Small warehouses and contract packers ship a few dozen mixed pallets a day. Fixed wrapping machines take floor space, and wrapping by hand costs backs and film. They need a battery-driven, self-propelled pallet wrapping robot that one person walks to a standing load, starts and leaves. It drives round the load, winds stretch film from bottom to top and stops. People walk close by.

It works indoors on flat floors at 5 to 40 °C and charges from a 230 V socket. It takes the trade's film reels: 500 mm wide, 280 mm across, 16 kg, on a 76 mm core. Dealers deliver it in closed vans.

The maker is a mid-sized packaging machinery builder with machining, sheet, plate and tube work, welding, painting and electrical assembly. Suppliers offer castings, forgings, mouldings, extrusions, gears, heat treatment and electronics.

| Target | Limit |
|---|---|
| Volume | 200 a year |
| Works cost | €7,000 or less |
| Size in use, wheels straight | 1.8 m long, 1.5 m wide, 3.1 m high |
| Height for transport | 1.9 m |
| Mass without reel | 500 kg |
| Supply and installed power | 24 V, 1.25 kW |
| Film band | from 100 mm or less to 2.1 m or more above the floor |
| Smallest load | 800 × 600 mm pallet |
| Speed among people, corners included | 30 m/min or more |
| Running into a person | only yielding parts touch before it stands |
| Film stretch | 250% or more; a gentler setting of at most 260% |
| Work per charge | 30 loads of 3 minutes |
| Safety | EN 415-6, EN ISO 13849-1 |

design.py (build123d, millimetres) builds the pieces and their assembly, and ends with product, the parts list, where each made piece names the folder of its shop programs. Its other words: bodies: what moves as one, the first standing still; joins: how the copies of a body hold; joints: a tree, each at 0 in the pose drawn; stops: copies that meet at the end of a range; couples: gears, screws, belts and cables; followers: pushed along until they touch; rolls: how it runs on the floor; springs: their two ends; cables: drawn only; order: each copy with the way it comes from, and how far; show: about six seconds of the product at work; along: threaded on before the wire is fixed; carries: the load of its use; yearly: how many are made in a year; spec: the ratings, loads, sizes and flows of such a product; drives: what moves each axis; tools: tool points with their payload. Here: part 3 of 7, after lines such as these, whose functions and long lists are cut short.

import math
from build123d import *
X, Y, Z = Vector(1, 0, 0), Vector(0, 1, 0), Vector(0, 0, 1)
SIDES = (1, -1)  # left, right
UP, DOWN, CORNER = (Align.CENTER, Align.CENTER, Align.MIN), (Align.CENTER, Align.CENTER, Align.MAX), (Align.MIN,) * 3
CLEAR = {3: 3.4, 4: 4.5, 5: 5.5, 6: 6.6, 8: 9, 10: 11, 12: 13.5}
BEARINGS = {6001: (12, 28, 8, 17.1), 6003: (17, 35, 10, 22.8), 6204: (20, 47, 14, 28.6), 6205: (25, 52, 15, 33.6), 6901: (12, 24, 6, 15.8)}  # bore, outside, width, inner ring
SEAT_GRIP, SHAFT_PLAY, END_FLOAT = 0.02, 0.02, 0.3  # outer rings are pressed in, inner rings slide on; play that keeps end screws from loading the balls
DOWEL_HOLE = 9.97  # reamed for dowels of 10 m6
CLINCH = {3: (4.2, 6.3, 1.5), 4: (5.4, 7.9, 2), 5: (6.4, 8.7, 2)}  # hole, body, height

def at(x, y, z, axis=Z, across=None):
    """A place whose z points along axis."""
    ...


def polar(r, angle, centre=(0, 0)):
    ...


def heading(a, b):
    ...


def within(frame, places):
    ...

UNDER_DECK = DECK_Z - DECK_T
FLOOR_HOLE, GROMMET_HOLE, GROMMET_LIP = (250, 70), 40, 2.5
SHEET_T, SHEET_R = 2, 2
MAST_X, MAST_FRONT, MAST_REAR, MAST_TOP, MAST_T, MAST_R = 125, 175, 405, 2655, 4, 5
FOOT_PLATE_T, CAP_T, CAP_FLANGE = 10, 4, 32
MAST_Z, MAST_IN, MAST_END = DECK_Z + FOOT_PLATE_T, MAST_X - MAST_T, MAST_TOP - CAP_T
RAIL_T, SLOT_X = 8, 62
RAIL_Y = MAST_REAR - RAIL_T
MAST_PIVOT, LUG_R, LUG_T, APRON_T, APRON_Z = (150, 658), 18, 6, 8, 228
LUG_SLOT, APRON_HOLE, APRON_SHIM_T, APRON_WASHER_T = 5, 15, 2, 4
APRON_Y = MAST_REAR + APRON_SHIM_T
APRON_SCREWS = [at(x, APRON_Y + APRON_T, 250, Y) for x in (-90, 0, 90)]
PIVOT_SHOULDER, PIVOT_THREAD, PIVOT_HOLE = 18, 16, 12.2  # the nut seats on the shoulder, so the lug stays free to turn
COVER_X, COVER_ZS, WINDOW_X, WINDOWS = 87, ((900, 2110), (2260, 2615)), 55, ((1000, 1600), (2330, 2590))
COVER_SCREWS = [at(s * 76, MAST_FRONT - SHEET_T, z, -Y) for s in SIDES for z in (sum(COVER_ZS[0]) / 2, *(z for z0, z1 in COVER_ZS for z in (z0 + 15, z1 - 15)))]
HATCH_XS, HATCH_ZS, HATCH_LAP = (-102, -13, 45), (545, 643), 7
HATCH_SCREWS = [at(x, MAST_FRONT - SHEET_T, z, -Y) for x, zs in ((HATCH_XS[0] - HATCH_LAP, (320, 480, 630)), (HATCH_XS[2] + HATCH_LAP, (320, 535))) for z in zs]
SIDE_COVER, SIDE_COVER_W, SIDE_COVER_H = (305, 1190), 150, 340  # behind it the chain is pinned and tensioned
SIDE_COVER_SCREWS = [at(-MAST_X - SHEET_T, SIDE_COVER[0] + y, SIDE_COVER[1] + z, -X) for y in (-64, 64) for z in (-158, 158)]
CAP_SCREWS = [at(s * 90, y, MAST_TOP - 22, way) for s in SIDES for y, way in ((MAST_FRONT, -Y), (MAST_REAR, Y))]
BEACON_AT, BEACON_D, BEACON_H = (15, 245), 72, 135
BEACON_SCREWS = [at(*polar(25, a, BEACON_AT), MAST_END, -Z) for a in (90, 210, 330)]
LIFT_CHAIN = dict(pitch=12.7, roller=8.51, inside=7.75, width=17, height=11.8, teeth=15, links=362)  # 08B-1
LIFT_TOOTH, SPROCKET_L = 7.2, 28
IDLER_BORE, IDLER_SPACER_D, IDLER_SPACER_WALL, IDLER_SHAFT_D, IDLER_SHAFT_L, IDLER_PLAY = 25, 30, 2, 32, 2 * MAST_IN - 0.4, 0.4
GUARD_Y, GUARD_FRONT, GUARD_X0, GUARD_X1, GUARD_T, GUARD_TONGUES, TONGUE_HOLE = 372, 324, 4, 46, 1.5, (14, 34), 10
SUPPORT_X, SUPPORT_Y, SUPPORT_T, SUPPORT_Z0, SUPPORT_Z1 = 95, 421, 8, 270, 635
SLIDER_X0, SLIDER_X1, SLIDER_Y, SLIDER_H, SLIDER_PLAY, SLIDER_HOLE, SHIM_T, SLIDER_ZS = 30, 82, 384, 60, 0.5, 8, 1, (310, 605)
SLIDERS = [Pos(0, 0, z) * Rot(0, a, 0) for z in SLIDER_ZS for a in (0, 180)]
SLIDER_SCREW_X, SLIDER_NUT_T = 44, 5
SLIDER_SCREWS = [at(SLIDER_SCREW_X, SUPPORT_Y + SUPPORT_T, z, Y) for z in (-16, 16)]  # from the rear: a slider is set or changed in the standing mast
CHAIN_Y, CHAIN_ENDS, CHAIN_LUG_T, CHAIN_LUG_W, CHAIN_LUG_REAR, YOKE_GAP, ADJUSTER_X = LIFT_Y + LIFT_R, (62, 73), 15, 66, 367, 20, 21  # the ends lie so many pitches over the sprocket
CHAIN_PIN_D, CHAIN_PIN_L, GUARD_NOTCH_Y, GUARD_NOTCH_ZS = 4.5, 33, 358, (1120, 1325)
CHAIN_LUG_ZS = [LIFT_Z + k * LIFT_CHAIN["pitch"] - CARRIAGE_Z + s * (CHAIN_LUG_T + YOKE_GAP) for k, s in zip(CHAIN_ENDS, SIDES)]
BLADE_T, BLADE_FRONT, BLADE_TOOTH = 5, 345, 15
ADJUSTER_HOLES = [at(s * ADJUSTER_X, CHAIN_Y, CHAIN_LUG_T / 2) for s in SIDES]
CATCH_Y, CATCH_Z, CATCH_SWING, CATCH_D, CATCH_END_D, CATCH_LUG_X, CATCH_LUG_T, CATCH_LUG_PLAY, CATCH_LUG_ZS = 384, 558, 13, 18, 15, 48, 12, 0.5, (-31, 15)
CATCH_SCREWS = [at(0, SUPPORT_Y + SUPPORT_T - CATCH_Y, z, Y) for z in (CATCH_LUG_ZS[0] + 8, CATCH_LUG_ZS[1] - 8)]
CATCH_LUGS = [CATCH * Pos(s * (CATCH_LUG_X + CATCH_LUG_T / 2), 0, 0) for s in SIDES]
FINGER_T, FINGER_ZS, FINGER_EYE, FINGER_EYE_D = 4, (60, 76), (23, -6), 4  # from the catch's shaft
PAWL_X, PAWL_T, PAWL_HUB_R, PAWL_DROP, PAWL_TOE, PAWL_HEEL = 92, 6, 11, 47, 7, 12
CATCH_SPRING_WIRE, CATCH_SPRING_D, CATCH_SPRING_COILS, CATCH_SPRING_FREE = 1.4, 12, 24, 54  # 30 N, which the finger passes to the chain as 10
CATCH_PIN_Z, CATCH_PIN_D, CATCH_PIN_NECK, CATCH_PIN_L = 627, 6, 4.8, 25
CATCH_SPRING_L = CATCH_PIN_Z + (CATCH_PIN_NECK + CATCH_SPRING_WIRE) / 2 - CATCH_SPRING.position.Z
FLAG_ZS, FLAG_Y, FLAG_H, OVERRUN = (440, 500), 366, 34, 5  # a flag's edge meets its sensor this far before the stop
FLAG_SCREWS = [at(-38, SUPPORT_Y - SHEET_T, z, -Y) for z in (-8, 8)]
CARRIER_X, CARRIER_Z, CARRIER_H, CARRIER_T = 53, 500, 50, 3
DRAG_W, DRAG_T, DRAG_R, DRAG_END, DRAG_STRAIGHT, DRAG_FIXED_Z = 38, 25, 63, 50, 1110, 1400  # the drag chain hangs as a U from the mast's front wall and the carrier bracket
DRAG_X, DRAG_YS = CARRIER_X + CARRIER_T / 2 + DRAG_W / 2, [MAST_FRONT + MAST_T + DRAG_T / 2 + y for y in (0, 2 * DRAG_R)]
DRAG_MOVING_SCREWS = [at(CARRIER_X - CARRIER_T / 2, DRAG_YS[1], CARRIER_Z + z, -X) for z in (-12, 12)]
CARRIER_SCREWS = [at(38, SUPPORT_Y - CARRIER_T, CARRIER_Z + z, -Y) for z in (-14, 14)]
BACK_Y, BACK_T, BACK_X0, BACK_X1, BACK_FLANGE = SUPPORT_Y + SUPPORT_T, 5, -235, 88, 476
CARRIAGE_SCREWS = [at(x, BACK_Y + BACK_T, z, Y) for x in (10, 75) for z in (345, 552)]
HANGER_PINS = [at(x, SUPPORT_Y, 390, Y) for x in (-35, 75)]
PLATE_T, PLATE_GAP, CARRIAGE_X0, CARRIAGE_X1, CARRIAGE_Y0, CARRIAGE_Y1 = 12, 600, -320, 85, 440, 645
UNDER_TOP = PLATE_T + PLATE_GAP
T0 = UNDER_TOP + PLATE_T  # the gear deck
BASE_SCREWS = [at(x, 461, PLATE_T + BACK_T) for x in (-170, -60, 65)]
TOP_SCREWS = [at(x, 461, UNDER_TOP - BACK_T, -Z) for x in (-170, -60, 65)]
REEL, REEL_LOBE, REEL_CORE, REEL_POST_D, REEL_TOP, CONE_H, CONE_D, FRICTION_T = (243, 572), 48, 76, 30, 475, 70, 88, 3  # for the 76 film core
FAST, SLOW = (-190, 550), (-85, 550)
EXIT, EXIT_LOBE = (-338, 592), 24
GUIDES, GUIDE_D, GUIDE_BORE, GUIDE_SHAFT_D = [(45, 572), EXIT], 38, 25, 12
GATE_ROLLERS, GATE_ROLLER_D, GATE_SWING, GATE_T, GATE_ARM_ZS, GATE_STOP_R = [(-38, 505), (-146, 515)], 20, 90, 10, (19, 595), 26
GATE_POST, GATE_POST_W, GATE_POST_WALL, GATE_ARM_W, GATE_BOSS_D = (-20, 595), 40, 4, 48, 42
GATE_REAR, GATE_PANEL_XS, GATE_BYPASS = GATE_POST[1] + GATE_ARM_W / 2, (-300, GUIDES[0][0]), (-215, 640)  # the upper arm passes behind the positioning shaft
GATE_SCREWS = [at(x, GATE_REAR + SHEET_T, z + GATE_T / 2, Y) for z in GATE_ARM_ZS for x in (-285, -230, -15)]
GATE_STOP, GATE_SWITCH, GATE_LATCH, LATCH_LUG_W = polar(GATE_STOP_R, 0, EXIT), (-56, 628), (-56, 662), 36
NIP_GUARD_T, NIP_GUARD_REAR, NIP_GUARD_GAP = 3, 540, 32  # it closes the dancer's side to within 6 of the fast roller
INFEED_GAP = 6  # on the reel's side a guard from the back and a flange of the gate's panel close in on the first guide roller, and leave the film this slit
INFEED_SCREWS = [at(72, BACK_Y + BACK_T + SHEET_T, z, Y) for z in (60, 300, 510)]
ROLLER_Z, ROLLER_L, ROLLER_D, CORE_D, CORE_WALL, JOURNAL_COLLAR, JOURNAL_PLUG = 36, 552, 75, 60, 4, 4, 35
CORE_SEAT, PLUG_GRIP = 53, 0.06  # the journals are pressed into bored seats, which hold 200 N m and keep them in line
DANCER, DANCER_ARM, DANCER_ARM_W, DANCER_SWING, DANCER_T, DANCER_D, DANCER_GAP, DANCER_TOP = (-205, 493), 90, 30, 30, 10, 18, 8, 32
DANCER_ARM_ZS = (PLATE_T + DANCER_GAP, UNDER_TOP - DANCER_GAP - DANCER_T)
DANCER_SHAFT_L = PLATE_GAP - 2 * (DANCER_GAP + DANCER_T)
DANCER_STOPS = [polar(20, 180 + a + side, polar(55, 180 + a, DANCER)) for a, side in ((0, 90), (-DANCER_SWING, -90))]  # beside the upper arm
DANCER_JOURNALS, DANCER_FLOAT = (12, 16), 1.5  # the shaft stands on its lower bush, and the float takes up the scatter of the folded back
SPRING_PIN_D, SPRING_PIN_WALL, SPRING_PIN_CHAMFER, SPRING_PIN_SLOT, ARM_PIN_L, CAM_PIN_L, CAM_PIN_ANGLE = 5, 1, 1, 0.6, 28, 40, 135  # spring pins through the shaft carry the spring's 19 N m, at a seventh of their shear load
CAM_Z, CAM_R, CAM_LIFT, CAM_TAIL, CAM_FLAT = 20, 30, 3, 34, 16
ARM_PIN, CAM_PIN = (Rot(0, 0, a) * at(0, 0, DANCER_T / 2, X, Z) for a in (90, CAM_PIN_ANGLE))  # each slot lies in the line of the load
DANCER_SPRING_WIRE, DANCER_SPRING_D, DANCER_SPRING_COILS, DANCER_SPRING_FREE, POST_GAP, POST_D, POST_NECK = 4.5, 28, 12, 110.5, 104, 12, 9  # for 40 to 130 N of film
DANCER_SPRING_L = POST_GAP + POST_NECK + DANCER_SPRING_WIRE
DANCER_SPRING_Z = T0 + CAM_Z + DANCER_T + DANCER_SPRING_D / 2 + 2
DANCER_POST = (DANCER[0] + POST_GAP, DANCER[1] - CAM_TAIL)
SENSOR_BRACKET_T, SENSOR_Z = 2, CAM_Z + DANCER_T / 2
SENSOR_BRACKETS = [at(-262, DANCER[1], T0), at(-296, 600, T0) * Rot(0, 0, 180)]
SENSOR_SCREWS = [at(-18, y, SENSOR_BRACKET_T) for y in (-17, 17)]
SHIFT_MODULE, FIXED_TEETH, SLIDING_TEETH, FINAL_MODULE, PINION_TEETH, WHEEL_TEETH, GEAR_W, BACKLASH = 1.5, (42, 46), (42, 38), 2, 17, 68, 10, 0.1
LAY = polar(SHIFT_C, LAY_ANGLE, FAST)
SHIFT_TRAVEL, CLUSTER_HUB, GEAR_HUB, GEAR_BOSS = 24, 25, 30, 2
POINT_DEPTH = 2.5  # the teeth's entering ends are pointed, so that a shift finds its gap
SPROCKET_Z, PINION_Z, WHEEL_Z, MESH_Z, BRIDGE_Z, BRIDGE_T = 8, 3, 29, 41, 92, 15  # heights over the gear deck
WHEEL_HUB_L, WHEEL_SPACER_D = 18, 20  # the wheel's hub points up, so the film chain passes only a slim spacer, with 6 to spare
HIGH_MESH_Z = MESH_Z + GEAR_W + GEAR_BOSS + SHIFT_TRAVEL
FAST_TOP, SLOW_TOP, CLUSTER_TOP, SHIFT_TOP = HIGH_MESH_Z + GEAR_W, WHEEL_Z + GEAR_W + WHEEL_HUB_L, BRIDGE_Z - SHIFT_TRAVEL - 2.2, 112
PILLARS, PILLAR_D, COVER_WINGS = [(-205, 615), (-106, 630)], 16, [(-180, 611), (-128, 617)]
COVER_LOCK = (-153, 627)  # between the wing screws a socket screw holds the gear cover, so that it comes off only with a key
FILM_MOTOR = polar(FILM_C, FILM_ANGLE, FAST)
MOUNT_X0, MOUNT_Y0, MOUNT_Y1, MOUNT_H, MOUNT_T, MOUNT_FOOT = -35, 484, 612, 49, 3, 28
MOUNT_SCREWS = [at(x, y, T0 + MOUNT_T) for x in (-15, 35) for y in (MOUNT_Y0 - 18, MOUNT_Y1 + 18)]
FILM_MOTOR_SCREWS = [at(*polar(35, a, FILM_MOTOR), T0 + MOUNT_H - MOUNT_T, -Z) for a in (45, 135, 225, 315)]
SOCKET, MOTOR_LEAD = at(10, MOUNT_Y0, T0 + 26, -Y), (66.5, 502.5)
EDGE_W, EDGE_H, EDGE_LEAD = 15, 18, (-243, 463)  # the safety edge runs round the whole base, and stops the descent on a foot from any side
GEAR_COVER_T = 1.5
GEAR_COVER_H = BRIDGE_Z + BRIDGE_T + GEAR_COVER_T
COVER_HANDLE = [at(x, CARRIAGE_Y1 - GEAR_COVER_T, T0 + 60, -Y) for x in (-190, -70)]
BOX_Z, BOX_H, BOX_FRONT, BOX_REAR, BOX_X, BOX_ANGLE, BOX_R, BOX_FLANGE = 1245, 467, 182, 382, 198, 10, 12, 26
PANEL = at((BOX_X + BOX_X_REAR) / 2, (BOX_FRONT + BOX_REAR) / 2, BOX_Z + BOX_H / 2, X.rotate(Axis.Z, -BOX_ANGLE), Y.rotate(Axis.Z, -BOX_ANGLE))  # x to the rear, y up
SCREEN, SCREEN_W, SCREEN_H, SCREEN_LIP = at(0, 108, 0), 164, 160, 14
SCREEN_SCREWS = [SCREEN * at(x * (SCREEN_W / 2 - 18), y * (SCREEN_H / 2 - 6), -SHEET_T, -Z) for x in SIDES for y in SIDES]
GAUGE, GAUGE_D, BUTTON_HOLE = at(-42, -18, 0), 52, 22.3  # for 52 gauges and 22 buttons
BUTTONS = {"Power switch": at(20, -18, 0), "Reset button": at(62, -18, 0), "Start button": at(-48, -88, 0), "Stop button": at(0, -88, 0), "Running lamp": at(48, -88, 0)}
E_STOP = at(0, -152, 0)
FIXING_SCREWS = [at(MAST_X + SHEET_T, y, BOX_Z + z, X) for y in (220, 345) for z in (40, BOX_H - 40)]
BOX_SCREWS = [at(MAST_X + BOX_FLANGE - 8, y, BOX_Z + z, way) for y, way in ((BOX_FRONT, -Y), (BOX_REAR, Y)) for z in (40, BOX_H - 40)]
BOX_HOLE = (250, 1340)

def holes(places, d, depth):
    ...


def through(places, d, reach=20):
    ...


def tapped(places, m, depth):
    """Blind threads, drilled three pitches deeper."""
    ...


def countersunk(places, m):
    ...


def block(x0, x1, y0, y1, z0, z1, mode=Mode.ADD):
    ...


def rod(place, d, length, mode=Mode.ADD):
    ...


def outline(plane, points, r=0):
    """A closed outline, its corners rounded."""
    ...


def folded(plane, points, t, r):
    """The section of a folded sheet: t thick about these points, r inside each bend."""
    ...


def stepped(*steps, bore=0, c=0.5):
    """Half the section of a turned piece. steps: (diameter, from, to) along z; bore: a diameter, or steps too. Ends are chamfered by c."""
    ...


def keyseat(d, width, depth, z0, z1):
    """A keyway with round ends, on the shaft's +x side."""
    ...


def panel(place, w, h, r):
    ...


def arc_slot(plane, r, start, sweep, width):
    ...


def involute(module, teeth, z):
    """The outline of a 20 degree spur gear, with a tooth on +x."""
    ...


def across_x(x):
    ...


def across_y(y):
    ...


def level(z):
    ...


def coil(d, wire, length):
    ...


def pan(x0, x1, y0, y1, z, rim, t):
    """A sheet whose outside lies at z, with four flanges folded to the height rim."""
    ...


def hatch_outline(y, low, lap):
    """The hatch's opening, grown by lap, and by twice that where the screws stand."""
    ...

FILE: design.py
def apron_plate(front, t, top):
    with BuildPart() as plate:
        extrude(outline(across_y(front + t), [(-MAST_X, APRON_Z), (MAST_X, APRON_Z), (MAST_X, top), (-MAST_X, top)], 5), amount=t)
        through(APRON_SCREWS, APRON_HOLE)
    return plate.part


def make_mast_apron():
    return apron_plate(APRON_Y, APRON_T, MAST_Z - 2)


def make_apron_shim():
    return apron_plate(MAST_REAR, APRON_SHIM_T, UNDER_DECK)


def make_mast_lug():
    with BuildPart() as lug:
        y, z = MAST_PIVOT
        extrude(outline(across_x(-LUG_T / 2), [(MAST_FRONT + 60, z - 70), (MAST_FRONT + 60, z + LUG_R), (y - LUG_R, z + LUG_R), (y - LUG_R, z - LUG_R), (MAST_FRONT + 12, z - 70)], 6), amount=LUG_T)
        with BuildSketch(Plane((0, y, z), x_dir=Z, z_dir=X)):
            SlotCenterToCenter(LUG_SLOT, PIVOT_HOLE)
        extrude(amount=LUG_T, both=True, mode=Mode.SUBTRACT)
    return lug.part


def make_mast_cap():
    with BuildPart() as cap:
        m, front, rear, low = CAP_T / 2, MAST_FRONT + MAST_T, RAIL_Y, MAST_TOP - CAP_FLANGE
        extrude(folded(across_x(-105), [(front + m, low), (front + m, MAST_TOP - m), (rear - m, MAST_TOP - m), (rear - m, low)], CAP_T, CAP_T), amount=210)
        for s in SIDES:
            block(s * 108, s * MAST_X, MAST_FRONT, MAST_REAR, MAST_END, MAST_TOP)  # these wings lie on the mast
        block(-108, 108, front + 9, rear - 9, MAST_END, MAST_TOP)
        through(CAP_SCREWS, 4, 14)
        through([at(s * x, GUARD_Y, MAST_TOP) for s in SIDES for x in GUARD_TONGUES], TONGUE_HOLE, 6)
        through(BEACON_SCREWS, CLEAR[4])
        through([at(*BEACON_AT, MAST_TOP)], 16)
    return cap.part


def mast_cover(z0, z1):
    with BuildPart() as cover:
        extrude(outline(across_y(MAST_FRONT), [(-COVER_X, z0), (COVER_X, z0), (COVER_X, z1), (-COVER_X, z1)], 5), amount=SHEET_T)
        through(COVER_SCREWS, CLEAR[4])
    return cover.part


def make_front_cover():
    return mast_cover(*COVER_ZS[0])


def make_idler_cover():
    return mast_cover(*COVER_ZS[1])


def make_side_cover():
    with BuildPart() as cover:
        extrude(panel(at(-MAST_X, *SIDE_COVER, -X, Y), SIDE_COVER_W, SIDE_COVER_H, 5), amount=SHEET_T)
        through(SIDE_COVER_SCREWS, CLEAR[4])
    return cover.part


def make_motor_hatch():
    with BuildPart() as hatch:
        extrude(hatch_outline(MAST_FRONT, MAST_Z + 5, HATCH_LAP), amount=SHEET_T)
        through(HATCH_SCREWS, CLEAR[4])
    return hatch.part


def make_idler_shaft():
    with BuildPart() as shaft:
        half = IDLER_SHAFT_L / 2
        shoulder = -LIFT_TOOTH / 2 - IDLER_PLAY
        revolve(stepped((IDLER_SHAFT_D, -half, shoulder), (IDLER_BORE - 0.04, shoulder, half)), Axis.Z)
        tapped([at(0, 0, half), at(0, 0, -half, -Z)], 10, 20)
    return shaft.part


def make_idler_spacer():
    with BuildPart() as spacer:
        revolve(stepped((IDLER_SPACER_D, SPROCKET_L - LIFT_TOOTH / 2 + IDLER_PLAY, IDLER_SHAFT_L / 2), bore=IDLER_SPACER_D - 2 * IDLER_SPACER_WALL, c=0), Axis.Z)
    return spacer.part


# ================================================================ carriage support
def make_support():
    with BuildPart() as support:
        extrude(outline(across_y(BACK_Y), [(-SUPPORT_X, SUPPORT_Z0), (SUPPORT_X, SUPPORT_Z0), (SUPPORT_X, SUPPORT_Z1), (-SUPPORT_X, SUPPORT_Z1)], 10), amount=SUPPORT_T)
        countersunk([slider * p for slider in SLIDERS for p in SLIDER_SCREWS] + [lug * p for lug in CATCH_LUGS for p in CATCH_SCREWS], 6)
        through([at(0, SUPPORT_Y, CATCH_PIN_Z, Y)], CATCH_PIN_D)
        through(CARRIAGE_SCREWS, 6)
        through(HANGER_PINS, DOWEL_HOLE)
        through([Pos(0, 0, z) * p for z in FLAG_ZS for p in FLAG_SCREWS] + CARRIER_SCREWS, 5)
    return support.part


def make_lift_blade():
    low, high = CHAIN_LUG_ZS[0] - CHAIN_LUG_T / 2 - BLADE_TOOTH, CHAIN_LUG_ZS[1] + CHAIN_LUG_T / 2 + BLADE_TOOTH
    with BuildPart() as blade:
        block(-BLADE_T / 2, BLADE_T / 2, BLADE_FRONT, SUPPORT_Y, low, high)
        for z in CHAIN_LUG_ZS:
            block(-BLADE_T, BLADE_T, BLADE_FRONT, CHAIN_LUG_REAR, z - CHAIN_LUG_T / 2 - 0.2, z + CHAIN_LUG_T / 2 + 0.2, Mode.SUBTRACT)
    return blade.part


def chain_fork(room):
    """A plate that straddles the chain with this much room."""
    half, slot = CHAIN_LUG_W / 2, LIFT_CHAIN["width"] / 2 + room
    extrude(outline(level(-CHAIN_LUG_T / 2), [(-half, CHAIN_Y - 12), (half, CHAIN_Y - 12), (half, CHAIN_LUG_REAR), (-half, CHAIN_LUG_REAR)], 5), amount=CHAIN_LUG_T)
    block(-slot, slot, CHAIN_Y - 12, CHAIN_Y + LIFT_CHAIN["height"] / 2 + room, -CHAIN_LUG_T, CHAIN_LUG_T, Mode.SUBTRACT)


def make_chain_lug():
    with BuildPart() as lug:
        chain_fork(1.5)
        through(ADJUSTER_HOLES, 8)
    return lug.part


def make_chain_yoke():
    with BuildPart() as yoke:
        chain_fork(0.5)
        through(ADJUSTER_HOLES, CLEAR[8])
        through([at(0, CHAIN_Y, 0, X)], CHAIN_PIN_D, CHAIN_LUG_W)  # for the chain's end pin, which the two screws trap
    return yoke.part


def make_catch_shaft():
    shoulder, end = CATCH_LUG_X - 0.5, PAWL_X + PAWL_T / 2
    with BuildPart() as shaft:
        revolve(stepped((CATCH_END_D, -end, -shoulder), (CATCH_D, -shoulder, shoulder), (CATCH_END_D, shoulder, end)), Axis.Z)
    return shaft.part


def make_catch_lug():
    (low, high), rear = CATCH_LUG_ZS, SUPPORT_Y - CATCH_Y
    with BuildPart() as lug:
        extrude(outline(across_x(-CATCH_LUG_T / 2), [(-14, -14), (10, low), (rear, low), (rear, high), (-14, high)], 2), amount=CATCH_LUG_T)
        through([at(0, 0, 0, X)], CATCH_END_D + CATCH_LUG_PLAY)
        tapped([p * Pos(0, 0, -SUPPORT_T) for p in CATCH_SCREWS], 6, 14)
    return lug.part


def make_catch_finger():
    (low, high), (y, z), hub = FINGER_ZS, FINGER_EYE, CATCH_D / 2 + 4
    shoe = CHAIN_Y + LIFT_CHAIN["roller"] / 2 + 0.05 - CATCH_Y  # longer than a pitch, it always lies on a roller
    with BuildPart() as finger:
        points = [(-hub, -hub), (y + 6, -hub), (y + 6, z + 6), (hub, z + 6), (hub, hub), (shoe + 10, high + 2), (shoe, high + 2), (shoe, low - 2), (-hub, hub)]
        extrude(outline(across_x(-FINGER_T / 2), points, 2), amount=FINGER_T)
        through([at(0, 0, 0, X)], CATCH_D + 0.2)
        through([at(0, y, z, X)], FINGER_EYE_D)
    return finger.part


def make_catch_pawl():
    rail, heel = RAIL_Y - CATCH_Y, -PAWL_DROP - PAWL_HEEL
    with BuildPart() as pawl:
        toe = [(rail + PAWL_TOE, -PAWL_DROP), (rail + PAWL_TOE, 6 - PAWL_DROP), (PAWL_HUB_R, 20 - PAWL_DROP)]  # the load draws the toe in until the heel lies on the rail
        extrude(outline(across_x(-PAWL_T / 2), [(-PAWL_HUB_R, 0), (3, heel), (rail, heel), (rail, -PAWL_DROP), *toe, (PAWL_HUB_R, 0)]), amount=PAWL_T)
        rod(at(-PAWL_T / 2, 0, 0, X), 2 * PAWL_HUB_R, PAWL_T)
        through([at(0, 0, 0, X)], CATCH_END_D + 0.2)
    return pawl.part


def make_catch_spring():
    return coil(CATCH_SPRING_D, CATCH_SPRING_WIRE, CATCH_SPRING_L)


def make_slider():
    with BuildPart() as slider:
        block(SLIDER_X0, SLIDER_X1, SLIDER_Y, SUPPORT_Y - SHIM_T, -SLIDER_H / 2, SLIDER_H / 2)
        block(SLOT_X - SLIDER_PLAY, SLIDER_X1, RAIL_Y - SLIDER_PLAY, MAST_REAR + SLIDER_PLAY, -SLIDER_H / 2, SLIDER_H / 2, Mode.SUBTRACT)
        through(SLIDER_SCREWS, SLIDER_HOLE, 50)  # oversize: each slider is set to its welded rail
    return slider.part


def make_slider_shim():
    with BuildPart() as shim:
        extrude(outline(across_y(SUPPORT_Y), [(SLIDER_X0, -SLIDER_H / 2), (SLIDER_X1, -SLIDER_H / 2), (SLIDER_X1, SLIDER_H / 2), (SLIDER_X0, SLIDER_H / 2)], 2), amount=SHIM_T)
        through(SLIDER_SCREWS, CLEAR[6], 50)
    return shim.part


def make_slider_nut():
    with BuildPart() as nut:
        extrude(panel(at(SLIDER_SCREW_X, SLIDER_Y, 0, -Y, X), 18, SLIDER_H - 10, 3), amount=SLIDER_NUT_T)
        through(SLIDER_SCREWS, 6, 60)
    return nut.part


def make_sensing_plate():
    with BuildPart() as flag:
        m = SHEET_T / 2
        extrude(folded(level(-FLAG_H / 2), [(-28, SUPPORT_Y - m), (-50, SUPPORT_Y - m), (-50, FLAG_Y + m), (5 - MAST_IN, FLAG_Y + m)], SHEET_T, SHEET_R), amount=FLAG_H)
        through(FLAG_SCREWS, CLEAR[5])
    return flag.part


def make_carrier_bracket():
    with BuildPart() as bracket:
        m = CARRIER_T / 2
        extrude(folded(level(CARRIER_Z - CARRIER_H / 2), [(26, SUPPORT_Y - m), (CARRIER_X, SUPPORT_Y - m), (CARRIER_X, DRAG_YS[1] - DRAG_T / 2)], CARRIER_T, 3), amount=CARRIER_H)
        through(CARRIER_SCREWS, CLEAR[5])
        through(DRAG_MOVING_SCREWS, CLEAR[5], 5)
    return bracket.part


# ================================================================ film carriage
def make_carriage_back():
    with BuildPart() as back:
        m = BACK_T / 2
        extrude(folded(across_x(BACK_X0), [(BACK_FLANGE, PLATE_T + m), (BACK_Y + m, PLATE_T + m), (BACK_Y + m, UNDER_TOP - m), (BACK_FLANGE, UNDER_TOP - m)], BACK_T, 6), amount=BACK_X1 - BACK_X0)
        through(BASE_SCREWS + TOP_SCREWS, CLEAR[8], 8)
        through(CARRIAGE_SCREWS, CLEAR[6])
        through(HANGER_PINS, 10.4)
        through(INFEED_SCREWS, 5)
    return back.part


def make_nip_guard():
    with BuildPart() as guard:
        block(BACK_X0, BACK_X0 + NIP_GUARD_T, BACK_Y + BACK_T, NIP_GUARD_REAR, PLATE_T + NIP_GUARD_GAP, UNDER_TOP - NIP_GUARD_GAP)
    return guard.part


def make_infeed_guard():
    (x, y), front, low, high = GUIDES[0], BACK_Y + BACK_T + SHEET_T / 2, PLATE_T + INFEED_GAP, UNDER_TOP - INFEED_GAP
    with BuildPart() as guard:
        extrude(folded(level(low), [(BACK_X1, front), (x, front), (x, y - GUIDE_D / 2 - INFEED_GAP)], SHEET_T, SHEET_R), amount=high - low)
        for z in (low, high):
            block(x - SHEET_T, BACK_X1, BACK_Y, BACK_FLANGE + 2, z - 9, z + 9, Mode.SUBTRACT)  # it passes the back's flanges and their screws
        through(INFEED_SCREWS, CLEAR[5], 5)
        through([CARRIAGE_SCREWS[2], CARRIAGE_SCREWS[3], HANGER_PINS[1]], 14)
    return guard.part


def roller_holes(face, way, journal_d):
    """What base and top plate share: bearing seats that open toward the rollers, the dancer's bush, the guide shafts' screws, the safety edge's lead."""
    _, seat, width, _ = BEARINGS[6003]
    holes([at(*p, face, way) for p in (FAST, SLOW)], seat - SEAT_GRIP, width)
    through([at(*p, face) for p in (FAST, SLOW)], seat - 5)
    through([at(*DANCER, face)], journal_d + 2)
    through([at(*p, face) for p in GUIDES], CLEAR[6])
    through([at(*EDGE_LEAD, face)], 11)


EXIT_SIDE = [(EXIT[0] - EXIT_LOBE, CARRIAGE_Y1), (EXIT[0] - EXIT_LOBE, EXIT[1] - 40), (CARRIAGE_X0, CARRIAGE_Y0)]


def base_outline():
    lobe = [(CARRIAGE_X1, REEL[1] - 90), (REEL[0] + REEL_LOBE, REEL[1] - 40), (REEL[0] + REEL_LOBE, REEL[1] + 40), (CARRIAGE_X1, CARRIAGE_Y1)]
    return outline(Plane.XY, [(CARRIAGE_X1, CARRIAGE_Y0), *lobe, *EXIT_SIDE], 22)


def make_carriage_base():
    with BuildPart() as base:
        extrude(base_outline(), amount=PLATE_T)
        roller_holes(PLATE_T, Z, DANCER_JOURNALS[0])
        through(BASE_SCREWS, 8)
        through([at(*REEL, 0)], CLEAR[10])
        through([at(*GATE_STOP, 0)], DOWEL_HOLE)
    return base.part

def make_carriage_top():
    with BuildPart() as top:
        (x, y), half = GATE_LATCH, LATCH_LUG_W / 2
        ear = [(x + half + 10, CARRIAGE_Y1), (x + half, y + half), (x - half, y + half), (x - half - 10, CARRIAGE_Y1)]
        extrude(outline(level(UNDER_TOP), [(CARRIAGE_X1, CARRIAGE_Y0), (CARRIAGE_X1, CARRIAGE_Y1), *ear, *EXIT_SIDE], 5), amount=PLATE_T)
        through([at(*GATE_LATCH, T0)], INDEX_PLUNGER_PIN + 0.1)
        through([at(*GATE_SWITCH, T0)], 18)  # M18 x 1
        roller_holes(UNDER_TOP, -Z, DANCER_JOURNALS[1])
        through(TOP_SCREWS, 8)
        through([at(*LAY, T0)], 12)
        through([at(*p, T0) for p in PILLARS], CLEAR[6])
        through(MOUNT_SCREWS, 6)
        through([at(*p, T0) for p in DANCER_STOPS], DOWEL_HOLE)
        through([at(*DANCER_POST, T0)], POST_D)
        through([b * p for b in SENSOR_BRACKETS for p in SENSOR_SCREWS], 5)
    return top.part


def make_roller_core():
    with BuildPart() as core:
        low, high, seat = JOURNAL_COLLAR, ROLLER_L - JOURNAL_COLLAR, JOURNAL_PLUG + 2
        revolve(stepped((CORE_D, low, high), bore=[(CORE_SEAT, low, low + seat), (CORE_D - 2 * CORE_WALL, low + seat, high - seat), (CORE_SEAT, high - seat, high)], c=0.3), Axis.Z)
    return core.part


def make_roller_facing():
    with BuildPart() as facing:
        revolve(stepped((ROLLER_D, JOURNAL_COLLAR, ROLLER_L - JOURNAL_COLLAR), bore=CORE_D + 0.1, c=0), Axis.Z)
    return facing.part


def journal(tip, short=0, play=0):
    """Half the section of a roller's end: plug, collar, neck and bearing seat. z = 0 is the roller's end."""
    neck = ROLLER_Z - PLATE_T - short
    return stepped((CORE_SEAT + PLUG_GRIP, -JOURNAL_COLLAR - JOURNAL_PLUG, -JOURNAL_COLLAR), (CORE_D - 1, -JOURNAL_COLLAR, 0), (22, 0, neck), (17 - play, neck, tip))


def make_lower_journal():
    with BuildPart() as end:
        revolve(journal(ROLLER_Z - 2, 0.8, SHAFT_PLAY), Axis.Z)  # it floats in its bearing: the upper one locates the roller
    return end.part


GEAR_DECK = T0 - ROLLER_Z - ROLLER_L  # over the rollers' upper ends


def keyed_journal(key_from, top):
    with BuildPart() as end:
        revolve(journal(GEAR_DECK + top - 0.2), Axis.Z)
        keyseat(17, 5, 3, GEAR_DECK + key_from, GEAR_DECK + top - 3)
        tapped([at(0, 0, GEAR_DECK + top - 0.2)], 8, 18)
    return end.part


FAST_KEY, SLOW_KEY, CLUSTER_KEY = 70, 25, 20  # lengths


def make_fast_journal():
    return keyed_journal(FAST_TOP - 3 - FAST_KEY, FAST_TOP)


def make_slow_journal():
    return keyed_journal(SLOW_TOP - 3 - SLOW_KEY, SLOW_TOP)


def gear_spacer(d, top):
    with BuildPart() as spacer:
        revolve(stepped((d, -2, top), bore=17.2, c=0.3), Axis.Z)
    return spacer.part


def make_sprocket_spacer():
    return gear_spacer(22, SPROCKET_Z)


def make_wheel_spacer():
    return gear_spacer(WHEEL_SPACER_D, WHEEL_Z)


def tooth_pointer(module, teeth, face, way):
    """A V along the first tooth gap, in the face that looks this way."""
    root, tip, deep = module * (teeth / 2 - 1.25), module * (teeth / 2 + 1), POINT_DEPTH
    with BuildPart() as vee:
        extrude(outline(across_x(root), [(0, face - way * deep), (deep + 1, face + way), (-deep - 1, face + way)]), amount=tip + 1 - root)
        with Locations(at(root, 0, face - way * deep, way * Z, X)):
            Cone(0, deep + 1, deep + 1, align=UP)
    return Rot(0, 0, 180 / teeth) * vee.part


def gear(module, teeth, z, hub, bore, key, pointed=0):
    """Teeth GEAR_W wide from z, on a hub of steps below them; key: width and floor of the keyway; pointed: 1 at the top, -1 at the bottom."""
    low = hub[0][1] if hub else z
    with BuildPart() as wheel:
        extrude(involute(module, teeth, z), amount=GEAR_W, dir=Z)
        for d, a, b in hub:
            rod(Pos(0, 0, a), d, b - a)
        rod(Pos(0, 0, low), bore, z + GEAR_W - low, Mode.SUBTRACT)
        block(0, key[1], -key[0] / 2, key[0] / 2, low, z + GEAR_W, Mode.SUBTRACT)
        if pointed:
            vee = tooth_pointer(module, teeth, z + GEAR_W * (pointed > 0), pointed)
            with PolarLocations(0, teeth):
                add(vee, mode=Mode.SUBTRACT)
    return wheel.part


KEY_17, KEY_25 = (5, 10.8), (8, 15.8)  # DIN 6885 keyways in bores of 17 and 25


def make_fixed_gear_42():
    return gear(SHIFT_MODULE, FIXED_TEETH[0], MESH_Z, [(GEAR_HUB, SPROCKET_Z + SPROCKET_L, MESH_Z)], 17, KEY_17, 1)


def make_fixed_gear_46():
    return gear(SHIFT_MODULE, FIXED_TEETH[1], HIGH_MESH_Z, [(GEAR_HUB, MESH_Z + GEAR_W, HIGH_MESH_Z)], 17, KEY_17, -1)


def make_sliding_gear_42():
    return gear(SHIFT_MODULE, SLIDING_TEETH[0], MESH_Z, [], CLUSTER_HUB, KEY_25, -1)


def make_sliding_gear_38():
    return gear(SHIFT_MODULE, SLIDING_TEETH[1], MESH_Z + GEAR_W + GEAR_BOSS, [(40, MESH_Z + GEAR_W, MESH_Z + GEAR_W + GEAR_BOSS)], CLUSTER_HUB, KEY_25, 1)


def make_roller_wheel():
    return gear(FINAL_MODULE, WHEEL_TEETH, WHEEL_HUB_L, [(GEAR_HUB, 0, WHEEL_HUB_L)], 17, KEY_17)


def make_sliding_pinion():
    with BuildPart() as pinion:
        extrude(involute(FINAL_MODULE, PINION_TEETH, PINION_Z), amount=MESH_Z - PINION_Z, dir=Z)
        rod(Pos(0, 0, MESH_Z), CLUSTER_HUB + 0.03, CLUSTER_TOP - MESH_Z)
        rod(Pos(0, 0, PINION_Z), 14, CLUSTER_TOP - PINION_Z, Mode.SUBTRACT)
        keyseat(CLUSTER_HUB, 8, 4, MESH_Z + 1, MESH_Z + 1 + CLUSTER_KEY)
    return pinion.part


SHIFT_CLIPS = (PINION_Z - 2, CLUSTER_TOP + 1.2)
SHIFT_D, DETENT_Z, DETENT_R, DETENT_DEPTH = 11.95, BRIDGE_Z + BRIDGE_T / 2, 3, 0.8


def make_positioning_shaft():
    with BuildPart() as shaft:
        revolve(stepped((SHIFT_D, -PLATE_T - SHIFT_TRAVEL - 2, SHIFT_TOP)), Axis.Z)
        for z in SHIFT_CLIPS:
            revolve(stepped((14, z - 0.05, z + 1.05), bore=11.5, c=0), Axis.Z, mode=Mode.SUBTRACT)
        with Locations((0, 0, DETENT_Z), (0, 0, DETENT_Z - SHIFT_TRAVEL)):
            Torus(SHIFT_D / 2 - DETENT_DEPTH + DETENT_R, DETENT_R, mode=Mode.SUBTRACT)  # a detent groove for each ratio
        tapped([at(0, 0, SHIFT_TOP)], 6, 8)
    return shaft.part


def make_bridge_pillar():
    with BuildPart() as pillar:
        revolve(stepped((PILLAR_D, 0, BRIDGE_Z)), Axis.Z)
        tapped([at(0, 0, BRIDGE_Z), at(0, 0, 0, -Z)], 6, 16)
    return pillar.part


BRIDGE_NOSE = 22  # from the positioning shaft to the face that takes the ball plunger


def make_shift_bridge():
    with BuildPart() as bridge:
        (x0, y0), (x1, y1), front = PILLARS[0], PILLARS[1], LAY[1] - BRIDGE_NOSE
        points = [(x0 - 13, y0 - 14), (LAY[0] - 16, front), (LAY[0] + 16, front), (x1 + 13, y1 - 16), (x1 + 13, y1 + 11), (x0 - 13, y0 + 14)]
        extrude(outline(level(BRIDGE_Z), points, 6), amount=BRIDGE_T)
        top = BRIDGE_Z + BRIDGE_T
        through([at(*LAY, top)], 12)
        holes([at(LAY[0], front, DETENT_Z, -Y)], 8, BRIDGE_NOSE)
        through([at(*p, top) for p in (*COVER_WINGS, COVER_LOCK)], 5)
        countersunk([at(*p, top) for p in PILLARS], 6)
    return bridge.part


def make_guide_roller():
    _, seat, width, _ = BEARINGS[6001]
    with BuildPart() as roller:
        revolve(stepped((GUIDE_D, 0, ROLLER_L), bore=[(seat - SEAT_GRIP, 0, width), (GUIDE_BORE, width, ROLLER_L - width), (seat - SEAT_GRIP, ROLLER_L - width, ROLLER_L)]), Axis.Z)
    return roller.part


def roller_shaft(length):
    with BuildPart() as shaft:
        revolve(stepped((GUIDE_SHAFT_D, 0, length)), Axis.Z)
        tapped([at(0, 0, length), at(0, 0, 0, -Z)], 6, 16)
    return shaft.part


def make_guide_shaft():
    return roller_shaft(PLATE_GAP)


def make_dancer_roller_shaft():
    return roller_shaft(DANCER_SHAFT_L)


def roller_spacer(between):
    with BuildPart() as spacer:
        revolve(stepped((16, 0, (between - ROLLER_L - END_FLOAT) / 2), bore=GUIDE_SHAFT_D + 0.2, c=0.3), Axis.Z)
    return spacer.part


def make_guide_spacer():
    return roller_spacer(PLATE_GAP)


def make_dancer_spacer():
    return roller_spacer(DANCER_SHAFT_L)


def gate_arm(z):
    """What both arms share. The bearing seats open upward, so that the rollers go into the welded gate from above."""
    _, seat, width, _ = BEARINGS[6901]
    front, end, r = GATE_REAR - GATE_ARM_W, GATE_POST[0] + GATE_ARM_W / 2, GATE_BOSS_D / 2
    with BuildSketch(level(z)) as plan:
        Polygon((EXIT[0], front), (end, front), (end, GATE_REAR), (EXIT[0] + 30, GATE_REAR), (EXIT[0], EXIT[1] + r), align=None)
        with Locations(EXIT):
            Circle(r)
        for x, y in GATE_ROLLERS:
            SlotCenterPoint((x + 7, y + 40), (x, y), GATE_BOSS_D)
    extrude(plan.sketch, amount=GATE_T)
    holes([at(*p, z + GATE_T) for p in GATE_ROLLERS], seat - SEAT_GRIP / 2, width)  # thin rings take half the grip
    through([at(*p, z) for p in GATE_ROLLERS], GATE_ROLLER_D + 1)
    tapped([p * Pos(0, 0, -SHEET_T) for p in GATE_SCREWS if abs(p.position.Z - z) < GATE_T], 4, 10)


def make_lower_gate_arm():
    hub = Plane((*EXIT, GATE_ARM_ZS[0]))
    with BuildPart() as arm:
        gate_arm(GATE_ARM_ZS[0])
        extrude(arc_slot(hub, GATE_STOP_R, -GATE_SWING, GATE_SWING, 27), amount=GATE_T, dir=Z)
        extrude(arc_slot(hub, GATE_STOP_R, 1.1 - GATE_SWING, GATE_SWING - 2.2, 11), amount=GATE_T, dir=Z, mode=Mode.SUBTRACT)  # its ends are the stops
        through([Location(hub)], 14)
    return arm.part


def make_upper_gate_arm():
    (x, y), z = GATE_LATCH, GATE_ARM_ZS[1]
    with BuildPart() as arm:
        gate_arm(z)
        half, (x0, y0) = LATCH_LUG_W / 2, GATE_BYPASS
        extrude(outline(level(z), [(x0, GATE_REAR), (x + half, GATE_REAR), (x + half, y), (x - half, y), (x - half, y0), (x0 + 25, y0)]), amount=GATE_T)
        rod(Pos(x, y, z), LATCH_LUG_W, GATE_T)
        extrude(arc_slot(Plane((*EXIT, z)), math.dist(EXIT, LAY), heading(EXIT, LAY) - 40, 40, 14.5), amount=GATE_T, dir=Z, mode=Mode.SUBTRACT)  # way for the positioning shaft
        through([Pos(x, y, z)], INDEX_PLUNGER_D)  # M16 x 1.5
        through([Pos(*GATE_SWITCH, z)], DOWEL_HOLE)
        through([Pos(*EXIT, z)], 14)
    return arm.part


def make_gate_post():
    with BuildPart() as post:
        with BuildSketch():
            RectangleRounded(GATE_POST_W, GATE_POST_W, GATE_POST_WALL + 1)
            RectangleRounded(GATE_POST_W - 2 * GATE_POST_WALL, GATE_POST_W - 2 * GATE_POST_WALL, 1, mode=Mode.SUBTRACT)
        extrude(amount=GATE_ARM_ZS[1] - GATE_ARM_ZS[0] - GATE_T)
    return post.part


def make_gate_panel():
    (x0, x1), (low, high), y = GATE_PANEL_XS, GATE_ARM_ZS, GATE_REAR + SHEET_T / 2
    with BuildPart() as sheet:
        extrude(folded(level(low), [(x0, y), (x1, y), (x1, GUIDES[0][1] + GUIDE_D / 2 + INFEED_GAP)], SHEET_T, SHEET_R), amount=high + GATE_T - low)
        block(GATE_BYPASS[0] - 1, GATE_LATCH[0] + LATCH_LUG_W / 2 + 1, GATE_REAR, GATE_REAR + SHEET_T, high - 1, high + GATE_T, Mode.SUBTRACT)
        through(GATE_SCREWS, CLEAR[4])
        through([at(p.position.X, y, p.position.Z, Y) for p in CARRIAGE_SCREWS[:2]], 11)  # for the key of the carriage's screws
    return sheet.part


def make_gate_roller():
    seat, (low, high) = BEARINGS[6901][2], (z + GATE_T for z in GATE_ARM_ZS)
    with BuildPart() as roller:
        d, neck = 12 - SHAFT_PLAY, high - seat - END_FLOAT
        revolve(stepped((d, low - seat, low), (15, low, low + 3), (GATE_ROLLER_D, low + 3, neck - 3), (15, neck - 3, neck), (d, neck, high)), Axis.Z)
    return roller.part


def make_dancer_shaft():
    (lower, upper), low, high = DANCER_JOURNALS, PLATE_T + 1.05, UNDER_TOP - 1 - DANCER_FLOAT
    with BuildPart() as shaft:
        revolve(stepped((lower - 0.05, 1, low), (DANCER_D, low, high), (upper - 0.05, high, T0 + DANCER_TOP)), Axis.Z)
        through([*(Pos(0, 0, z) * ARM_PIN for z in DANCER_ARM_ZS), Pos(0, 0, T0 + CAM_Z) * CAM_PIN], SPRING_PIN_D)
    return shaft.part


def make_dancer_arm():
    with BuildPart() as arm:
        with BuildSketch():
            with Locations((-DANCER_ARM / 2, 0)):
                SlotCenterToCenter(DANCER_ARM, DANCER_ARM_W)
        extrude(amount=DANCER_T)
        through([at(0, 0, 0)], DANCER_D)
        through([at(-DANCER_ARM, 0, 0)], CLEAR[6])
        through([ARM_PIN], SPRING_PIN_D)
    return arm.part


def make_dancer_cam():
    with BuildPart() as cam:
        with BuildSketch():
            with Locations(polar(2 * CAM_LIFT, 90)):
                Circle(CAM_R)  # off centre: the gap to the sensor grows with the film's pull
            with Locations((0, -CAM_TAIL / 2)):
                SlotCenterToCenter(CAM_TAIL, POST_D + 12, rotation=90)
            with Locations((CAM_FLAT, 0)):
                Rectangle(30, 80, align=(Align.MIN, Align.CENTER), mode=Mode.SUBTRACT)
        extrude(amount=DANCER_T)
        through([at(0, 0, 0)], DANCER_JOURNALS[1])
        through([at(0, -CAM_TAIL, 0)], POST_D)
        through([CAM_PIN], SPRING_PIN_D, 2 * CAM_R)
    return cam.part


def make_dancer_spring():
    return coil(DANCER_SPRING_D, DANCER_SPRING_WIRE, DANCER_SPRING_L)


def spring_post(length):
    with BuildPart() as post:
        revolve(stepped((POST_D + 0.03, -length, -2.5), (POST_NECK, -2.5, 2.5), (POST_D + 0.03, 2.5, 11)), Axis.Z)  # the hook lies in the groove
    return post.part


def make_spring_post():
    return spring_post(DANCER_SPRING_Z - UNDER_TOP)


def make_cam_post():
    return spring_post(DANCER_SPRING_Z - T0 - CAM_Z)


def make_sensor_bracket():
    with BuildPart() as bracket:
        m = SENSOR_BRACKET_T / 2
        extrude(folded(across_y(25), [(-28, m), (-m, m), (-m, SENSOR_Z + 18)], SENSOR_BRACKET_T, SHEET_R), amount=50)
        through(SENSOR_SCREWS, CLEAR[5], 5)
        through([at(0, 0, SENSOR_Z, X)], 18.5, 5)
    return bracket.part


def make_motor_mount():
    with BuildPart() as mount:
        m, top, zone = MOUNT_T / 2, T0 + MOUNT_H, MOUNT_T + 3.5
        hat = [(MOUNT_Y0 - MOUNT_FOOT, T0 + m), (MOUNT_Y0 + m, T0 + m), (MOUNT_Y0 + m, top - m), (MOUNT_Y1 - m, top - m), (MOUNT_Y1 - m, T0 + m), (MOUNT_Y1 + MOUNT_FOOT, T0 + m)]
        extrude(folded(across_x(MOUNT_X0), hat, MOUNT_T, 3), amount=CARRIAGE_X1 - zone - MOUNT_X0)
        extrude(folded(across_y(MOUNT_Y1 - zone), [(0, top - m), (CARRIAGE_X1 - m, top - m), (CARRIAGE_X1 - m, T0 + 1)], MOUNT_T, 3), amount=MOUNT_Y1 - MOUNT_Y0 - 2 * zone)
        with BuildSketch(*[Plane(p * Pos(-2, 0, 0)) for p in MOUNT_SCREWS]):
            SlotCenterToCenter(6, CLEAR[6])  # the mount slides to tension the chain
        extrude(amount=-MOUNT_T, mode=Mode.SUBTRACT)
        through([at(*FILM_MOTOR, top)], 50.4, 5)
        through(FILM_MOTOR_SCREWS, CLEAR[6], 5)
        through([SOCKET], 20.4, 5)
        through([at(*MOTOR_LEAD, top)], 12.4, 5)  # for an M12 cable gland
    return mount.part


def make_gear_cover():
    with BuildPart() as cover:
        top = T0 + GEAR_COVER_H
        pan(CARRIAGE_X0, MOUNT_X0 - 1, CARRIAGE_Y0, CARRIAGE_Y1, top, T0 + 0.5, GEAR_COVER_T)
        block(MOUNT_X0 - 5, MOUNT_X0, MOUNT_Y0 + MOUNT_T, MOUNT_Y1 - MOUNT_T, T0, T0 + MOUNT_H - MOUNT_T, Mode.SUBTRACT)  # way for chain and wheel
        block(CARRIAGE_X0, CARRIAGE_X0 + 5, 589, 611, T0, T0 + SENSOR_Z + 11, Mode.SUBTRACT)
        through([at(*LAY, top)], 34, 5)  # the cover lifts off over the knob, and the bridge closes the hole
        through([at(*p, top) for p in (*COVER_WINGS, COVER_LOCK)], CLEAR[5], 5)
        through(COVER_HANDLE, CLEAR[6], 5)
    return cover.part


CONE_Z = PLATE_T + FRICTION_T
BUSH_H, CONE_SEAT = 70, 27  # the seat lifts the film's lower edge onto the rollers' facing: at the lowest, 87 over the floor and well onto the pallet


def make_reel_post():
    with BuildPart() as post:
        neck = REEL_TOP - BUSH_H - PLATE_T
        revolve(stepped((24.9, 0, FRICTION_T + CONE_H + 0.5), (REEL_POST_D, FRICTION_T + CONE_H + 0.5, neck), (19.9, neck, neck + BUSH_H - 11.5)), Axis.Z)
        tapped([at(0, 0, 0, -Z)], 10, 24)
        tapped([at(0, 0, neck + BUSH_H - 11.5)], 8, 18)
    return post.part


def make_friction_disc():
    with BuildPart() as disc:
        revolve(stepped((CONE_D - 8, 0, FRICTION_T), bore=25.5, c=0), Axis.Z)
    return disc.part


def make_reel_cone():
    with BuildPart() as cone:
        revolve(outline(Plane.XZ, [(12.6, 0), (CONE_D / 2, 0), (CONE_D / 2, CONE_SEAT - 1), (REEL_CORE / 2 - 0.5, CONE_SEAT), (REEL_CORE / 2 - 0.5, CONE_SEAT + 12), (19, CONE_H), (12.6, CONE_H)]), Axis.Z)
    return cone.part


def make_reel_bush():
    with BuildPart() as bush:
        r = REEL_CORE / 2 - 0.5
        revolve(outline(Plane.XZ, [(10.1, 0), (r - 6, 0), (r, 6), (r, BUSH_H - 22), (r - 12, BUSH_H), (14, BUSH_H), (14, BUSH_H - 12), (10.1, BUSH_H - 12)]), Axis.Z)
    return bush.part


# ================================================================ control box
def box_path(inset, back):
    """The plan of the control box, this far inside its outer face."""
    lean = math.tan(math.radians(BOX_ANGLE))
    x = BOX_X - inset / math.cos(math.radians(BOX_ANGLE))
    return [(back, BOX_FRONT + inset), (x + inset * lean, BOX_FRONT + inset), (x + (BOX_REAR - BOX_FRONT - inset) * lean, BOX_REAR - inset), (back, BOX_REAR - inset)]


def make_control_box():
    with BuildPart() as box:
        extrude(folded(level(BOX_Z), box_path(SHEET_T / 2, MAST_X + 0.5), SHEET_T, BOX_R), amount=BOX_H)
        extrude(panel(PANEL * SCREEN, SCREEN_W - 2 * SCREEN_LIP, SCREEN_H - 2 * SCREEN_LIP, 2), amount=-5, mode=Mode.SUBTRACT)
        through(within(PANEL, SCREEN_SCREWS), CLEAR[4], 5)
        through([PANEL * GAUGE], GAUGE_D + 0.4, 5)
        through(within(PANEL, [*BUTTONS.values(), E_STOP]), BUTTON_HOLE, 5)
        through(BOX_SCREWS, CLEAR[4], 5)
    return box.part


def make_box_end():
    with BuildPart() as end:
        with BuildSketch() as plan:
            add(outline(Plane.XY, box_path(SHEET_T, MAST_X + 0.5)))
            fillet(plan.vertices().sort_by(Axis.X)[-2:], BOX_R)
        extrude(amount=SHEET_T)
    return end.part


def make_fixing_plate():
    with BuildPart() as plate:
        m, front, rear = SHEET_T / 2, BOX_FRONT + 1.5 * SHEET_T, BOX_REAR - 1.5 * SHEET_T
        extrude(folded(level(BOX_Z + 10), [(MAST_X + BOX_FLANGE, front), (MAST_X + m, front), (MAST_X + m, rear), (MAST_X + BOX_FLANGE, rear)], SHEET_T, SHEET_R), amount=BOX_H - 20)
        through(FIXING_SCREWS, CLEAR[4], 5)
        through(BOX_SCREWS, CLINCH[4][0], 6)
        through([at(MAST_X, *BOX_HOLE, X)], GROMMET_HOLE + 12, 5)
    return plate.part


# ================================================================ standard parts
CAP_HEAD = {3: (5.5, 2.5), 4: (7, 3), 5: (8.5, 4), 6: (10, 5), 8: (13, 6), 10: (16, 8)}  # diameter, key
BUTTON_HEAD = {4: (7.6, 2.5), 5: (9.5, 3), 6: (10.5, 4), 8: (14, 5), 10: (17.5, 6)}
HEXAGON = {6: (10, 4, 5.2), 8: (13, 5.3, 6.8), 10: (16, 6.4, 8.4), 12: (18, 7.5, 10.8)}  # across flats, head, nut


def hexagon(flats, z0, z1, mode=Mode.ADD):
    extrude(outline(level(z0), [polar(flats / math.sqrt(3), 60 * k) for k in range(6)]), amount=z1 - z0, mode=mode)


def standard(name):
    """A screw, nut, rod or dowel by its standard's name."""
    kind, size = name.split()
    m, length = (*map(int, size.lstrip("M").split("x")), 0)[:2]
    with BuildPart() as part:
        if kind == "ISO2338":
            revolve(stepped((m, 0, length), c=m / 10), Axis.Z)
        elif kind in ("ISO4032", "ISO7040"):
            flats, _, high = HEXAGON[m]
            hexagon(flats, 0, high)
            if kind == "ISO7040":
                rod(Pos(0, 0, high), 0.9 * flats, 0.3 * m)
            through([Pos()], m)
        elif kind == "CLINCH":
            hole, d, high = CLINCH[m]
            revolve(stepped((hole, -0.9, 0), (d, 0, high), bore=m, c=0), Axis.Z)
        else:
            rod(Pos(0, 0, -length), m, length)
        if kind == "ISO4762":
            rod(Pos(), CAP_HEAD[m][0], m)
            hexagon(CAP_HEAD[m][1], 0.45 * m, m, Mode.SUBTRACT)
        elif kind == "ISO7380":
            r, high = BUTTON_HEAD[m][0] / 2, 0.55 * m
            revolve(outline(Plane.XZ, [(0, 0), (r, 0), (r, 0.15 * high), (0.85 * r, 0.5 * high), (0.45 * r, high), (0, high)]), Axis.Z)
            hexagon(BUTTON_HEAD[m][1], 0.3 * high, high, Mode.SUBTRACT)
        elif kind == "ISO10642":
            Cone(m / 2, 1.12 * m, 0.62 * m, align=DOWN)
            hexagon(BUTTON_HEAD[m][1], -0.4 * m, 0, Mode.SUBTRACT)
        elif kind == "ISO4017":
            hexagon(HEXAGON[m][0], 0, HEXAGON[m][1])
        elif kind == "ISO4026":
            hexagon(m / 2, -0.5 * m, 0, Mode.SUBTRACT)
    return part.part


def ring(d, bore, z0, z1):
    with BuildPart() as part:
        revolve(stepped((d, z0, z1), bore=bore, c=0), Axis.Z)
    return part.part


def inner_ring(number):
    bore, _, width, land = BEARINGS[number]
    with BuildPart() as part:
        revolve(stepped((land, 0, 0.3 * width), (land + 1.4, 0.3 * width, 0.7 * width), (land, 0.7 * width, width), bore=bore, c=0), Axis.Z)
    return part.part


def outer_ring(number):
    _, d, width, land = BEARINGS[number]
    near = 0.3 * width - 0.03
    with BuildPart() as part:
        revolve(stepped((d, 0, width), bore=[(d - 5, 0, 0.3), (land + 0.1, 0.3, near), (land + 1.5, near, width - near), (land + 0.1, width - near, width - 0.3), (d - 5, width - 0.3, width)], c=0), Axis.Z)
    return part.part


def parallel_key(width, high, length):
    with BuildPart() as key:
        with BuildSketch():
            SlotOverall(length, width)
        extrude(amount=high)
    return key.part


def key_place(d, depth, z):
    """A key in its seat on a shaft's +x side."""
    return at(d / 2 - depth, 0, z, X, Z)


def flanged_bush(d, length, wall=1):
    with BuildPart() as bush:
        revolve(stepped((d + 2 * wall + 0.04, wall - length, 0), (d + 4 + 4 * wall, 0, wall), bore=d + 0.04, c=0), Axis.Z)
    return bush.part


EXTERNAL_CIRCLIP_T = 1  # ring thickness
EXTERNAL_CIRCLIP_LUG = 3.3  # height of the lugs, across the ring
EXTERNAL_CIRCLIP_B = 1.8  # ring's width opposite the gap
EXTERNAL_CIRCLIP_HOLE = 1.7  # plier holes
EXTERNAL_CIRCLIP_WIDE = 3.4  # width of a lug, along the ring
EXTERNAL_CIRCLIP_GROOVE = 11.5  # groove diameter
EXTERNAL_CIRCLIP_GAP = 3.3  # gap between the lugs, fitted


def make_external_circlip_ring():
    inner = EXTERNAL_CIRCLIP_GROOVE / 2  # it sits on the groove's floor
    across = EXTERNAL_CIRCLIP_GAP / 2 + EXTERNAL_CIRCLIP_WIDE / 2  # from the middle to a plier hole
    with BuildPart() as ring:
        with BuildSketch() as flat:
            with Locations((0, 0.2 * EXTERNAL_CIRCLIP_B)):
                Circle(inner + 0.8 * EXTERNAL_CIRCLIP_B)  # off centre: the ring thins towards its lugs
            with Locations((-across, -0.6 * inner), (across, -0.6 * inner)):
                Rectangle(EXTERNAL_CIRCLIP_WIDE, inner + EXTERNAL_CIRCLIP_LUG, align=(Align.CENTER, Align.MAX))
            Circle(inner + EXTERNAL_CIRCLIP_LUG, mode=Mode.INTERSECT)
            Circle(inner, mode=Mode.SUBTRACT)
            Rectangle(EXTERNAL_CIRCLIP_GAP, inner + 2 * EXTERNAL_CIRCLIP_LUG, align=(Align.CENTER, Align.MAX), mode=Mode.SUBTRACT)
            fillet(flat.vertices(), 0.15 * EXTERNAL_CIRCLIP_B)
            down = math.sqrt((inner + EXTERNAL_CIRCLIP_LUG - EXTERNAL_CIRCLIP_HOLE) ** 2 - across**2)
            with Locations((-across, -down), (across, -down)):
                Circle(EXTERNAL_CIRCLIP_HOLE / 2, mode=Mode.SUBTRACT)  # for the pliers
        extrude(amount=EXTERNAL_CIRCLIP_T)
    return ring.part


def lock_nut(d):
    with BuildPart() as nut:
        hexagon(d + 5, -3, 0)
        through([Pos()], d)
    return nut.part
